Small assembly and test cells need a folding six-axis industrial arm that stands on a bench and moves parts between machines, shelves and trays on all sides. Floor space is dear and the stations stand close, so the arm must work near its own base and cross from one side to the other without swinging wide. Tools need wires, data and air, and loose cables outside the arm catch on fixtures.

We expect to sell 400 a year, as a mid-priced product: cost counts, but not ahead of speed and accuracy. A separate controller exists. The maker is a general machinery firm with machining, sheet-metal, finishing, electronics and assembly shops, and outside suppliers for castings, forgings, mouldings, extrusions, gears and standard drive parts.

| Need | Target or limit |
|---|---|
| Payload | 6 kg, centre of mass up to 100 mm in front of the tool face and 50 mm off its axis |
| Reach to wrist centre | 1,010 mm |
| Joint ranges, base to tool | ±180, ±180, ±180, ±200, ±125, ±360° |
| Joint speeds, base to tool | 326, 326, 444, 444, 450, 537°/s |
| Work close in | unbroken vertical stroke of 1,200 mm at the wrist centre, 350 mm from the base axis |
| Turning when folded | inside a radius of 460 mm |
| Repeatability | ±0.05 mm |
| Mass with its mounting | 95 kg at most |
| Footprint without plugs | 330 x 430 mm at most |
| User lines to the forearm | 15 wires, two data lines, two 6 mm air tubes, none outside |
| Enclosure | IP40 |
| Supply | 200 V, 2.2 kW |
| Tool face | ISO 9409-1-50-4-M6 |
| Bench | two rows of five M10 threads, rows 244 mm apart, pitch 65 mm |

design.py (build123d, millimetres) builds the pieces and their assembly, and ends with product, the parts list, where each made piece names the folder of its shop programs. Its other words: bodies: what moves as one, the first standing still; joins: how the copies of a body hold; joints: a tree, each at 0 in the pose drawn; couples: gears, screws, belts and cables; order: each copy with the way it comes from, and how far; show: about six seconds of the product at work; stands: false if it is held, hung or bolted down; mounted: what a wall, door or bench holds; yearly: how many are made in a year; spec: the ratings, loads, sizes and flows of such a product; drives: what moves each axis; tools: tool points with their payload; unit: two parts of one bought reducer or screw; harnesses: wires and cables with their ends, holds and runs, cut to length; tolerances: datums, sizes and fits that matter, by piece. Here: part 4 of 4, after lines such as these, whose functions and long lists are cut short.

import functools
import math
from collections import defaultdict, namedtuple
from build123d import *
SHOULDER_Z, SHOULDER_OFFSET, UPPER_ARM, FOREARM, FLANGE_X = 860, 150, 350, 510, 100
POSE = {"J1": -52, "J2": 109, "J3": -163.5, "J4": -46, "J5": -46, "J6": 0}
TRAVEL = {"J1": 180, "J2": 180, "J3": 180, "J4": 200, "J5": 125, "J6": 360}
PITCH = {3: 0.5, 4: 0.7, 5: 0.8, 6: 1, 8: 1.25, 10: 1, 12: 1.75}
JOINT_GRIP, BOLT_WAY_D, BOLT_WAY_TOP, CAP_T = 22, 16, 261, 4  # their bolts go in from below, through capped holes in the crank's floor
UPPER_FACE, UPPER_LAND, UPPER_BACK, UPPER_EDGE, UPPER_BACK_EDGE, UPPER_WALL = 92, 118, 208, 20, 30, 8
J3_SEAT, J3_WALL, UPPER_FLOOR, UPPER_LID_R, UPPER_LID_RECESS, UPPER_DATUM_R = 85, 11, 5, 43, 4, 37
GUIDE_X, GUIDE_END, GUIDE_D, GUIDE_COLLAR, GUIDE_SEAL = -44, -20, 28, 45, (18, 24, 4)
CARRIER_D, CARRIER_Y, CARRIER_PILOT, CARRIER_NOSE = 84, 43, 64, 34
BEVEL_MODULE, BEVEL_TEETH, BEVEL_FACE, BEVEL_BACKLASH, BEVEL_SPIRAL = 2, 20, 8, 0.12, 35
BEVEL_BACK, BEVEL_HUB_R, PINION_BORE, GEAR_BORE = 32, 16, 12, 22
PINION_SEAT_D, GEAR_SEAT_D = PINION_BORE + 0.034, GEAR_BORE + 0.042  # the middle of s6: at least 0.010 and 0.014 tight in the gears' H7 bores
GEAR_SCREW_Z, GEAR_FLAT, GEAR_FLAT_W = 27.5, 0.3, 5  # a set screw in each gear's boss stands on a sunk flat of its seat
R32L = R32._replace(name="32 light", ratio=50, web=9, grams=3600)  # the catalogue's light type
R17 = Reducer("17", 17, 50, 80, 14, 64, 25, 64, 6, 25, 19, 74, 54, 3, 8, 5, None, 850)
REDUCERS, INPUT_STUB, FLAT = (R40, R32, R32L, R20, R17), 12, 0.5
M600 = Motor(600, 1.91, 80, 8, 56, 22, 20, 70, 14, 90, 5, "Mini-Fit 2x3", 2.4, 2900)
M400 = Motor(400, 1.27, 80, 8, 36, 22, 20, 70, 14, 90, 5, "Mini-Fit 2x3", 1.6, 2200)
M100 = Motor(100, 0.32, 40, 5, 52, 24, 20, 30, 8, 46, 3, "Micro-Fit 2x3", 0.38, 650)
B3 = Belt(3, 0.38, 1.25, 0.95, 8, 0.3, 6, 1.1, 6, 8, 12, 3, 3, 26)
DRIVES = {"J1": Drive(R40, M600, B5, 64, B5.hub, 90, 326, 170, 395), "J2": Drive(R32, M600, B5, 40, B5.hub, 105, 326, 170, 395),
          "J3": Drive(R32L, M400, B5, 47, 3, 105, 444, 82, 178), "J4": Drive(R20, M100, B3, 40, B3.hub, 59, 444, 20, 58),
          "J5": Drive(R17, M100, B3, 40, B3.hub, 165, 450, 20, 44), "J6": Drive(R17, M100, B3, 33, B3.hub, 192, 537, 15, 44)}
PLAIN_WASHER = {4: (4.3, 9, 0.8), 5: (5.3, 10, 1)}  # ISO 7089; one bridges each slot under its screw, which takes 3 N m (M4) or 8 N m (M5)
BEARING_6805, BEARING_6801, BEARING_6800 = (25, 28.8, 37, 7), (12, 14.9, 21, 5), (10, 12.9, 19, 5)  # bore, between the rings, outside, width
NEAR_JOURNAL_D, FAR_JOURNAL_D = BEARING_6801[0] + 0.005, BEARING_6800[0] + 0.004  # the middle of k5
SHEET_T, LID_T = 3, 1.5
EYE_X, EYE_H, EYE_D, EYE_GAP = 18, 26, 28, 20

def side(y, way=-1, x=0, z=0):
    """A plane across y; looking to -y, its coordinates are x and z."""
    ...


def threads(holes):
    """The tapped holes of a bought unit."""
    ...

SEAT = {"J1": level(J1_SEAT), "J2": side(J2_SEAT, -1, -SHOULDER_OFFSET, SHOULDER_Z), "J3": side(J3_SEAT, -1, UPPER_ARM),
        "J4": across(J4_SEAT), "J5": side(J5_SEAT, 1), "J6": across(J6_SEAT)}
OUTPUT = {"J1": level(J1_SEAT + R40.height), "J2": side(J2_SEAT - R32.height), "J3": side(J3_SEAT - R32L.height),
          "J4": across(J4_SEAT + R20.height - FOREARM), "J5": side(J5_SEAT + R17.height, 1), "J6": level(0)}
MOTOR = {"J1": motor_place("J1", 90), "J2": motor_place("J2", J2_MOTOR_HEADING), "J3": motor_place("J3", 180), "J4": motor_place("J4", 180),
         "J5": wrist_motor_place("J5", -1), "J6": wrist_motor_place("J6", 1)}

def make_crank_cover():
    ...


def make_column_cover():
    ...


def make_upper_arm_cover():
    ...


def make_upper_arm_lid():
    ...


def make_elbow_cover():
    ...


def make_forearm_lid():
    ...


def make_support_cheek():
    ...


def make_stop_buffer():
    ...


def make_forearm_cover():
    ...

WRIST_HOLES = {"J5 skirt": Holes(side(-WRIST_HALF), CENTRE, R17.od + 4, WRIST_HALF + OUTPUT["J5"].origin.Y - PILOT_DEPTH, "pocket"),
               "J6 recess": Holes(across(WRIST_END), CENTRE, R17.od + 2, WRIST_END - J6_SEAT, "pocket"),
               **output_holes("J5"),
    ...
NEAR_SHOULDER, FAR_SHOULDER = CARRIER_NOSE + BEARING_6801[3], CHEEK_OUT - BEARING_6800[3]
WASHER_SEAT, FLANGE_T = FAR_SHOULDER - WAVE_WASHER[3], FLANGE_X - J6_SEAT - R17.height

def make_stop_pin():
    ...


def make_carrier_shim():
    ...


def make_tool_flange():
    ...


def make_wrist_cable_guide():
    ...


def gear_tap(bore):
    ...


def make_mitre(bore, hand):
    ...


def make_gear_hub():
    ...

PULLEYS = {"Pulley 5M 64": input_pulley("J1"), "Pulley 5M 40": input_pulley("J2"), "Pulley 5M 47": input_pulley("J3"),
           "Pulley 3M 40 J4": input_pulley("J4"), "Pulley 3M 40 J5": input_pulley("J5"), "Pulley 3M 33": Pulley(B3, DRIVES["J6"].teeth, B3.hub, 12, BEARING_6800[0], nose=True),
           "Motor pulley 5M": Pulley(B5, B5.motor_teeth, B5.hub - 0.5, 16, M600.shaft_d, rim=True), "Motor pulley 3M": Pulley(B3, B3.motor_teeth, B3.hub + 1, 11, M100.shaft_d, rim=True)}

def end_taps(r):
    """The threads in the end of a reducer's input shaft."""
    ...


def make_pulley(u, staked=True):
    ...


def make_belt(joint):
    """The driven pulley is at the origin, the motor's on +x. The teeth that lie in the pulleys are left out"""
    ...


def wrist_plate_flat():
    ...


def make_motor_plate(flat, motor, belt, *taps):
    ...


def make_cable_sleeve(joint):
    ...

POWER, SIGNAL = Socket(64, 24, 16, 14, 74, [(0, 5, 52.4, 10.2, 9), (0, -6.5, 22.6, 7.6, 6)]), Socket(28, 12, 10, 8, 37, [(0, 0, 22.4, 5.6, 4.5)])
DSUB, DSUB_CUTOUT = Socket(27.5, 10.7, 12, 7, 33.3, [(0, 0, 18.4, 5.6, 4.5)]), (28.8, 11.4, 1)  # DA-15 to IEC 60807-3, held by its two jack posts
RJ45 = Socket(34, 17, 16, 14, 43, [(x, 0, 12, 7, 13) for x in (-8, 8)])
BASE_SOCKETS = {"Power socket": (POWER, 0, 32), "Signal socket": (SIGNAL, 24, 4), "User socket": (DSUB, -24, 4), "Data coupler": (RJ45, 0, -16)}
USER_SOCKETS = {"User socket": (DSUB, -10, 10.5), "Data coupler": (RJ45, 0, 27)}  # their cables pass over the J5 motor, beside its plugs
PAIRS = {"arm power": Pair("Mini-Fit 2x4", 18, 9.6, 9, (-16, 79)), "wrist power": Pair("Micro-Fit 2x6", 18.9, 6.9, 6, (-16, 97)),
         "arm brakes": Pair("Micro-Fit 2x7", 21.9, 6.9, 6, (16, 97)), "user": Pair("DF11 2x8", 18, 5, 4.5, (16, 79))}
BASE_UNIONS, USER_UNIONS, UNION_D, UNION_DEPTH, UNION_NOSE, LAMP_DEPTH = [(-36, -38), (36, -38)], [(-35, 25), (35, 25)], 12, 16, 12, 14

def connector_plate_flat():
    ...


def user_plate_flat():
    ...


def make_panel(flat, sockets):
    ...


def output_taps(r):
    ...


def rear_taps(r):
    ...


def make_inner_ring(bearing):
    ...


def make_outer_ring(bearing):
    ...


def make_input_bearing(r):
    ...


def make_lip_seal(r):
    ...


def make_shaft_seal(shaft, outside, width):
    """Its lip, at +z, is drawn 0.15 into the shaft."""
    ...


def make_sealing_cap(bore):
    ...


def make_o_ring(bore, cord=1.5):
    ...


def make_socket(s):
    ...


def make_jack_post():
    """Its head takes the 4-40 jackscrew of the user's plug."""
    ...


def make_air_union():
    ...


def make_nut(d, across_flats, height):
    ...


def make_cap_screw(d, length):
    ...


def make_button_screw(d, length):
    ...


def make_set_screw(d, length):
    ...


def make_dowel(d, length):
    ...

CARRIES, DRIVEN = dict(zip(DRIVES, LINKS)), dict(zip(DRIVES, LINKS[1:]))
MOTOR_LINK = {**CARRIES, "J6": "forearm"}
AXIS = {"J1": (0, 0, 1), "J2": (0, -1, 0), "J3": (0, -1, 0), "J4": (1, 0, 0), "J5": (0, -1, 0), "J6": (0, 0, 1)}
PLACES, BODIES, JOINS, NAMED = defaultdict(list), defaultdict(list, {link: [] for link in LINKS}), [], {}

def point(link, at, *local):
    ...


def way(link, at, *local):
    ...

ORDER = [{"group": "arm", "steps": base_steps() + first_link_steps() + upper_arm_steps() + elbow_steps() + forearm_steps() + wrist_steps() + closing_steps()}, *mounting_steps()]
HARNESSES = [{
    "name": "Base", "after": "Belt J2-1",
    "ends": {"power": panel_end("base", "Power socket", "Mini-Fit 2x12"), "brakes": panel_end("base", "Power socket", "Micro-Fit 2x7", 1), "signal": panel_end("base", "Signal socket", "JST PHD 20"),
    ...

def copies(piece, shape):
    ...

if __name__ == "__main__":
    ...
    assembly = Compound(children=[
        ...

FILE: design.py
        *copies("Lip seal 17", make_lip_seal(R17)),  # Lip seal 17
        *copies("Input bearing 17", make_input_bearing(R17)),  # Input bearing 17
        *copies("O-ring 65", make_o_ring(65)),  # O-ring 65
        *copies("Pulley 3M 40 J5", make_pulley(PULLEYS["Pulley 3M 40 J5"])),  # Pulley 3M 40 J5
        *copies("Sealing cap", make_sealing_cap(WRIST_HOLES["J5 cable bore"].d)),  # Sealing cap
        *copies("Mitre gear", make_mitre(GEAR_BORE, 1)),  # Mitre gear
        *copies("Gear hub", make_gear_hub()),  # Gear hub
        *copies("Cable sleeve 17", make_cable_sleeve("J6")),  # Cable sleeve 17
        *copies("Tool flange", make_tool_flange()),  # Tool flange
        *copies("Wrist cable guide", make_wrist_cable_guide()),  # Wrist cable guide
        *copies("Sleeve seal", make_shaft_seal(*GUIDE_SEAL)),  # Sleeve seal
        *copies("O-ring 26", make_o_ring(26)),  # O-ring 26
        *copies("Carrier shim", make_carrier_shim()),  # Carrier shim
        *copies("Bearing 6805 inner ring", make_inner_ring(BEARING_6805)),  # Bearing 6805 inner ring
        *copies("Bearing 6805 outer ring", make_outer_ring(BEARING_6805)),  # Bearing 6805 outer ring
        *copies("Support cheek", make_support_cheek()),  # Support cheek
        *copies("Stop pin", make_stop_pin()),  # Stop pin
        *copies("Stop buffer", make_stop_buffer()),  # Stop buffer
        *copies("Pulley 3M 33", make_pulley(PULLEYS["Pulley 3M 33"])),  # Pulley 3M 33
        *copies("Wrist motor plate", make_motor_plate(wrist_plate_flat(), M100, B3)),  # Wrist motor plate
        *copies("Belt J5", make_belt("J5")),  # Belt J5
        *copies("Belt J6", make_belt("J6")),  # Belt J6
        *copies("Connector plate", make_panel(connector_plate_flat(), BASE_SOCKETS)),  # Connector plate
        *copies("Power socket", make_socket(POWER)),  # Power socket
        *copies("Signal socket", make_socket(SIGNAL)),  # Signal socket
        *copies("User socket", make_socket(DSUB)),  # User socket
        *copies("Data coupler", make_socket(RJ45)),  # Data coupler
        *copies("Air union", make_air_union()),  # Air union
        *copies("Union nut", make_nut(UNION_D, 15, 4)),  # Union nut
        *copies("Jack post", make_jack_post()),  # Jack post
        *copies("Jack nut", make_nut(3, 4.75, 2)),  # Jack nut
        *copies("User plate", make_panel(user_plate_flat(), USER_SOCKETS)),  # User plate
        *copies("Crank cover", make_crank_cover()),  # Crank cover
        *copies("Upper arm cover", make_upper_arm_cover()),  # Upper arm cover
        *copies("Column cover", make_column_cover()),  # Column cover
        *copies("Upper arm lid", make_upper_arm_lid()),  # Upper arm lid
        *copies("Elbow cover", make_elbow_cover()),  # Elbow cover
        *copies("Forearm cover", make_forearm_cover()),  # Forearm cover
        *copies("Forearm lid", make_forearm_lid()),  # Forearm lid
        *copies("Button screw M3x6", make_button_screw(3, 6)),  # Button screw M3x6
        *copies("Button screw M4x10", make_button_screw(4, 10)),  # Button screw M4x10
        *copies("Button screw M4x8", make_button_screw(4, 8)),  # Button screw M4x8
        *copies("Dowel 3x8", make_dowel(3, 8)),  # Dowel 3x8
        *copies("Dowel 4x10", make_dowel(4, 10)),  # Dowel 4x10
        *copies("Dowel 5x12", make_dowel(5, 12)),  # Dowel 5x12
        *copies("Dowel 6x14", make_dowel(6, 14)),  # Dowel 6x14
        *copies("Dowel 8x20", make_dowel(8, 20)),  # Dowel 8x20
        *copies("Screw M12x35", make_cap_screw(12, 35)),  # Screw M12x35
        *copies("Screw M3x10", make_cap_screw(3, 10)),  # Screw M3x10
        *copies("Screw M3x12", make_cap_screw(3, 12)),  # Screw M3x12
        *copies("Screw M3x14", make_cap_screw(3, 14)),  # Screw M3x14
        *copies("Screw M3x20", make_cap_screw(3, 20)),  # Screw M3x20
        *copies("Screw M3x25", make_cap_screw(3, 25)),  # Screw M3x25
        *copies("Screw M3x8", make_cap_screw(3, 8)),  # Screw M3x8
        *copies("Screw M4x10", make_cap_screw(4, 10)),  # Screw M4x10
        *copies("Screw M4x12", make_cap_screw(4, 12)),  # Screw M4x12
        *copies("Screw M4x8", make_cap_screw(4, 8)),  # Screw M4x8
        *copies("Screw M5x14", make_cap_screw(5, 14)),  # Screw M5x14
        *copies("Screw M5x16", make_cap_screw(5, 16)),  # Screw M5x16
        *copies("Screw M5x20", make_cap_screw(5, 20)),  # Screw M5x20
        *copies("Screw M5x30", make_cap_screw(5, 30)),  # Screw M5x30
        *copies("Screw M5x35", make_cap_screw(5, 35)),  # Screw M5x35
        *copies("Screw M6x25", make_cap_screw(6, 25)),  # Screw M6x25
        *copies("Screw M6x40", make_cap_screw(6, 40)),  # Screw M6x40
        *copies("Screw M8x40", make_cap_screw(8, 40)),  # Screw M8x40
        *copies("Set screw M3x6", make_set_screw(3, 6)),  # Set screw M3x6
        *copies("Set screw M4x5", make_set_screw(4, 5)),  # Set screw M4x5
        *copies("Set screw M4x8", make_set_screw(4, 8)),  # Set screw M4x8
    ])


# ================================================================ the product
def made(names, material, finish):
    return {n: {"folder": n.lower().replace(" ", "_"), "material": material, "finish": finish} for n in names}


def reducer_pieces(r):
    unit = f"strain wave reducer, hollow shaft unit size {r.name}, ratio {r.ratio}, with crossed-roller output bearing"
    part = lambda share, finish, **more: {"bought": unit, "material": "steel", "finish": finish, "grams": round(share * r.grams), **more}
    return {f"Flexspline {r.name}": part(0.42, "blackened steel", threads=threads(rear_taps(r))), f"Circular spline {r.name}": part(0.393, "steel", threads=threads(output_taps(r))),
            f"Wave generator {r.name}": part(0.16, "steel", threads=threads(end_taps(r)) if r.end_screw else []),
            f"Crossed-roller bearing {r.name}": part(0.017, "chrome"), f"Input bearing {r.name}": part(0.004, "chrome"),
            f"Lip seal {r.name}": part(0.002, "black rubber", material="rubber NBR"), f"O-ring {r.pilot_d + 1}": {"bought": f"ORING {r.pilot_d + 1}x1.5", "material": "rubber NBR"}}


def motor_pieces(m):
    unit = f"AC servo motor 200 V {m.watts} W, {m.torque} N m at 3000 rpm, 6000 rpm at most, with brake {m.hold} N m 24 V and 17-bit absolute encoder"
    part = lambda share, finish, **more: {"bought": unit, "material": "steel", "finish": finish, "grams": round(share * m.grams), **more}
    return {f"Motor stator {m.watts} W": part(0.53, "black paint"), f"Motor rotor {m.watts} W": part(0.2, "steel"),
            f"Brake {m.watts} W": part(0.23, "aluminium"), f"Encoder {m.watts} W": part(0.04, "black plastic", material="PBT-GF30")}


def unit(name, finish, grams, material="zinc", **more):
    return {"bought": name, "finish": finish, "material": material, "grams": grams, **more}


def thread(male, d, start, end, pitch=1):
    return [{"male": male, "d": d, "pitch": pitch, "from": (0, 0, start), "to": (0, 0, end)}]


WHITE, WHITE_PLASTIC = "#eef0ec paint", "#eef0ec plastic"
STANDARD = {"Screw": "ISO4762", "Button screw": "ISO7380", "Set screw": "ISO4026", "Dowel": "ISO2338"}
PIECES = {**made(["Base", "First link crank", "First link", "Upper arm", "Elbow housing", "Forearm", "Wrist housing"], "aluminium A356", WHITE),  # solution-treated and aged to T6 before machining
          **made(["Support cheek"], "aluminium 6061-T6", WHITE), **made(["Mounting plate"], "mild steel S235", "nickel"),
          **made(["Crank cover", "Column cover", "Upper arm cover", "Elbow cover", "Forearm cover"], "ABS V0", WHITE_PLASTIC),
          **made(["Upper arm lid", "Bottom cover"], "steel DC01", WHITE), **made(["User plate", "Forearm lid"], "aluminium 5052-H32", WHITE),
          **made(["Connector plate"], "steel DC01", "zinc steel"), **made(["Carrier shim"], "stainless steel 304", "stainless steel"),
          **made(["Tie bridge", "Base tie angle", "Elbow tie angle", "Forearm tie angle", "Guide eye", "Relay shelf"], "mild steel S235", "zinc steel"),
          **made(["Base motor plate", "Large motor plate", "Elbow motor plate", "Wrist motor plate"], "mild steel S235", "zinc steel"),
          **made([*PULLEYS, "Pulley rim 5M", "Pulley rim 3M"], "aluminium 6061-T6", "aluminium"), **made(["Pinion carrier", "Tool flange"], "aluminium 7075-T6", "aluminium"),
          **made(["Pinion shaft"], "steel C45", "steel"), **made(["Stop pin"], "stainless steel 303", "stainless steel"),
          **made(["Gear hub"], "alloy steel 42CrMo4", "steel"),  # quenched and tempered as sold: the tightest gear puts 360 MPa on its thin wall
          **made(["Stop buffer"], "rubber NBR", "black rubber"),  # 90 Shore A
          **made([*(f"Cable sleeve {r.name}" for r in REDUCERS), "Wrist cable guide"], "acetal (POM)", "white plastic"),
          **made(["Encoder board", "Gyro board"], "FR4", "green"),
          **{name: entry for r in REDUCERS for name, entry in reducer_pieces(r).items()}, **motor_pieces(M600), **motor_pieces(M400), **motor_pieces(M100),
          **{f"Belt {j}": unit(f"toothed belt HTD {d.belt.pitch}M, {d.belt.pitch} mm pitch, {d.belt_teeth} teeth, {d.belt.width} mm wide, glass cord", "black rubber",
                               round(d.belt_teeth * d.belt.pitch ** 2 * d.belt.width / 1300), "rubber CR") for j, d in DRIVES.items()},
          **{f"Bearing {n} {r} ring": {"bought": f"BEARING {n} 2RS"} for n in (6800, 6801, 6805) for r in ("inner", "outer")},
          **{n: {"bought": f"{STANDARD[kind]} {size}" + " with nylon lock patch" * (kind != "Dowel")} for n in PLACES for kind, size in [n.rsplit(" ", 1) if " " in n else (n, "")] if kind in STANDARD},
          "Screw M12x35": {"bought": "ISO4762 M12x35", "finish": "blackened steel"}, "Earth screw": {"bought": "ISO4762 M4x8"},
          "Earth lock washer": unit("serrated lock washer DIN 6798 A 4.3", "zinc steel", 0.2, "spring steel"),
          "Washer M12": unit("hardened washer, small series, 13 x 20 x 2", "blackened steel", 2.8, "steel"), "Sealing cap": unit("sealing end cap 30 x 4", "black rubber", 4, "rubber NBR"),
          **{name: unit(f"spiral mitre gear, module {BEVEL_MODULE}, {BEVEL_TEETH} teeth, {hand} hand, hardened, teeth ground, bore {bore} H7, boss tapped M4", "steel", grams, "alloy steel 42CrMo4", threads=threads(gear_tap(bore)))
             for name, hand, bore, grams in (("Mitre pinion", "left", PINION_BORE, 115), ("Mitre gear", "right", GEAR_BORE, 76))},
          "Bolt cap": unit(f"sealing end cap {BOLT_WAY_D} x {CAP_T}", "black rubber", 1.5, "rubber NBR"),
          "Wave washer": unit("wave spring washer for a bearing of 19 mm, 0.25 thick, 3 mm free, 50 N at 1.6 mm", "steel", 0.2, "spring steel", flexible=True),
          "Sleeve seal": unit("radial shaft seal 18 x 24 x 4", "black rubber", 2, "rubber NBR"), "O-ring 26": {"bought": "ORING 26x1.5", "material": "rubber NBR"},
          "Screw plug": unit("hexagon socket screw plug DIN 906 M10x1, with sealant", "zinc steel", 4, "steel", threads=thread(True, 10, 0, -8)),
          **{f"Washer M{d}": {"bought": f"ISO7089 M{d}"} for d in PLAIN_WASHER}, "Eye bush": unit(f"slit snap bushing for a {EYE_D} mm hole in sheet to {SHEET_T} mm", "black plastic", 2, "PA6"),
          "Jack post": unit("D-sub jack post, 4-40 UNC inside, M3 x 8 outside", "nickel", 1, "brass", threads=thread(True, 3, 0, -8, PITCH[3])),
          "Jack nut": unit("lock nut M3 for a D-sub jack post, 4.75 across flats", "nickel", 0.2, "brass", threads=thread(False, 3, 0, 2, PITCH[3])),
          "Power socket": unit("panel feed-through socket, motor power and brakes, 24 poles of 250 V 13 A and 14 of 5 A", "dark grey plastic", 70, "PBT-GF30 V0"),
          "Signal socket": unit("panel feed-through socket, encoder signals, screened, 20 poles, two of them bonded to its metal shell", "nickel", 15),
          **{f"Panel housing {pair.plug}": unit(f"{pair.plug} wire-to-wire housing with panel-mount ears", "white plastic", 3, "PA6 V0") for pair in PAIRS.values()},
          "User socket": unit("D-sub panel socket DA-15, with a 16-pole header at its back", "nickel", 12), "Data coupler": unit("twin RJ45 panel coupler, Cat 5e, screened", "nickel", 22),
          "Air union": unit("push-in bulkhead union for 6 mm tube, M12x1, 1 MPa", "nickel", 14, "brass", threads=thread(True, UNION_D, 0, -UNION_DEPTH)),
          "Union nut": unit("bulkhead lock nut M12x1, 15 across flats", "nickel", 3, "brass", threads=thread(False, UNION_D, 0, 4)),
          "Lamp": unit("LED indicator lamp 24 V 0.5 W, amber, M10x1, with a 2-pole socket", "#f0a020 plastic", 6, "PC", threads=thread(True, 10, 0, -LAMP_DEPTH))}
for name in ("Motor pulley 5M", "Motor pulley 3M"):
    PIECES[name]["set"] = True


def toleranced(*features, **more):
    return {"general": "ISO 2768-mK", "features": list(features), **more}


TOLERANCES = {
    "Gear hub": toleranced({"at": (-GEAR_SEAT_D / 2, 0, GEAR_SCREW_Z), "size": "js6"}),
    "Pinion shaft": toleranced({"at": (-PINION_SEAT_D / 2, 0, GEAR_SCREW_Z), "size": "js6"},
                               *({"at": (-d / 2, 0, z + 2), "size": "js5"} for d, z in ((NEAR_JOURNAL_D, CARRIER_NOSE), (FAR_JOURNAL_D, FAR_SHOULDER)))),
    "Pinion carrier": toleranced(*({"at": (0, 0, z + 2), "size": "JS7"} for z in (CARRIER_NOSE, FAR_SHOULDER))),
    "Upper arm": toleranced({"at": (UPPER_ARM, J3_SEAT + J3_WALL / 2, 0), "d": R32L.pilot_d, "size": "H7", "position": 0.08},
                            {"at": (UPPER_ARM + R32L.od / 2 - 1, J3_SEAT, 0), "place": 0.04}, {"at": (UPPER_DATUM_R, OUTPUT["J2"].origin.Y, 0), "place": 0.04},
                            datums=[(UPPER_ARM / 2, UPPER_BACK, 0), (-UPPER_DATUM_R, OUTPUT["J2"].origin.Y - 5, 0), (UPPER_ARM + UPPER_DATUM_R, UPPER_BACK - UPPER_LID_RECESS - 3, 0)])}


def hinge(name, link, body, at, axis=(0, 0, 1), **more):
    frame = DRIVEN.get(name, link)
    return {"name": name, "type": "hinge", "on": link, "moves": body, "at": point(frame, at), "axis": way(frame, at, *axis), **more}


def show_pose(seconds, **angles):
    return {"move": {j: a - POSE[j] for j, a in angles.items()}, "seconds": seconds}


product = {
    "name": "Folding six-axis industrial robot arm, 6 kg, 1010 mm",
    "yearly": 400,
    "pieces": PIECES,
    "bodies": BODIES,
    # Dowels are m6, drawn at their nominal size
    "joins": JOINS,
    "tolerances": TOLERANCES,
    # The ranges are the controller's limits, which also keep the links off each other. Only J5 has a hard stop, with rubber buffers 2 degrees beyond each end.
    "joints": [*(hinge(j, CARRIES[j], DRIVEN[j], Pos(OUTPUT[j].origin), AXIS[j], range=[-TRAVEL[j] - POSE[j], TRAVEL[j] - POSE[j]]) for j in DRIVES),
               *(hinge(f"{j} input", CARRIES[j], f"{j} input", SEAT[j].location) for j in DRIVES),
               hinge("J6 pinion", "wrist", "J6 pinion", side(CARRIER_Y, 1).location),
               *(hinge(f"{j} rotor", MOTOR_LINK[j], f"{j} rotor", MOTOR[j]) for j in DRIVES)],
    # The flexspline stands and the circular spline turns, so a reducer gives its ratio plus one. The J5 unit faces against its axis.
    "couples": [*({"follows": f"{j} input", "drive": j, "ratio": (d.reducer.ratio + 1) * (-1 if j == "J5" else 1), "between": [NAMED[f"{j} input"], NAMED[f"{j} output"]], "unit": True} for j, d in DRIVES.items()),
                {"follows": "J6 pinion", "drive": "J6 input", "ratio": -1, "between": ["Mitre pinion-1", "Mitre gear-1"]},
                *({"follows": f"{j} rotor", "drive": shaft, "between": [NAMED[f"{j} rotor pulley"], NAMED[f"{shaft} pulley"]], "belt": f"Belt {j}-1"}
                  for j in DRIVES for shaft in ["J6 pinion" if j == "J6" else f"{j} input"])],
    "drives": [{"joint": j, "by": [NAMED[f"{j} stator"], NAMED[f"{j} rotor"]], "rated": d.rated, "peak": d.peak, "speed": d.speed, "brake": True, **({"with": "J5"} if j == "J6" else {})}
               for j, d in DRIVES.items()],
    "tools": [{"on": "Tool flange-1", "at": point("flange", Pos(0, 0, FLANGE_T)), "payload_kg": 6}],
    "harnesses": HARNESSES,
    "order": ORDER,
    "show": [show_pose(1, J2=55, J3=-75, J4=-10, J5=-70),
             show_pose(0.9, J1=-10, J2=0, J3=0, J4=90, J5=-90, J6=-90),
             show_pose(1.2, J1=60, J2=-65, J3=165, J4=180, J5=10, J6=-180),
             show_pose(0.5, J2=-58, J3=165, J5=17),
             show_pose(1.2, J1=-10, J2=0, J3=0, J4=90, J5=-90, J6=-90),
             show_pose(1.4, **POSE)],
    "stands": False,
    "mounted": ["Mounting plate-1"],
    "spec": {"grams": 82500, "volts": 200, "watts": 2200, "ip": 40, "celsius": [5, 40], "mates": [["Tool flange-1", "PCD 50"]]},
}
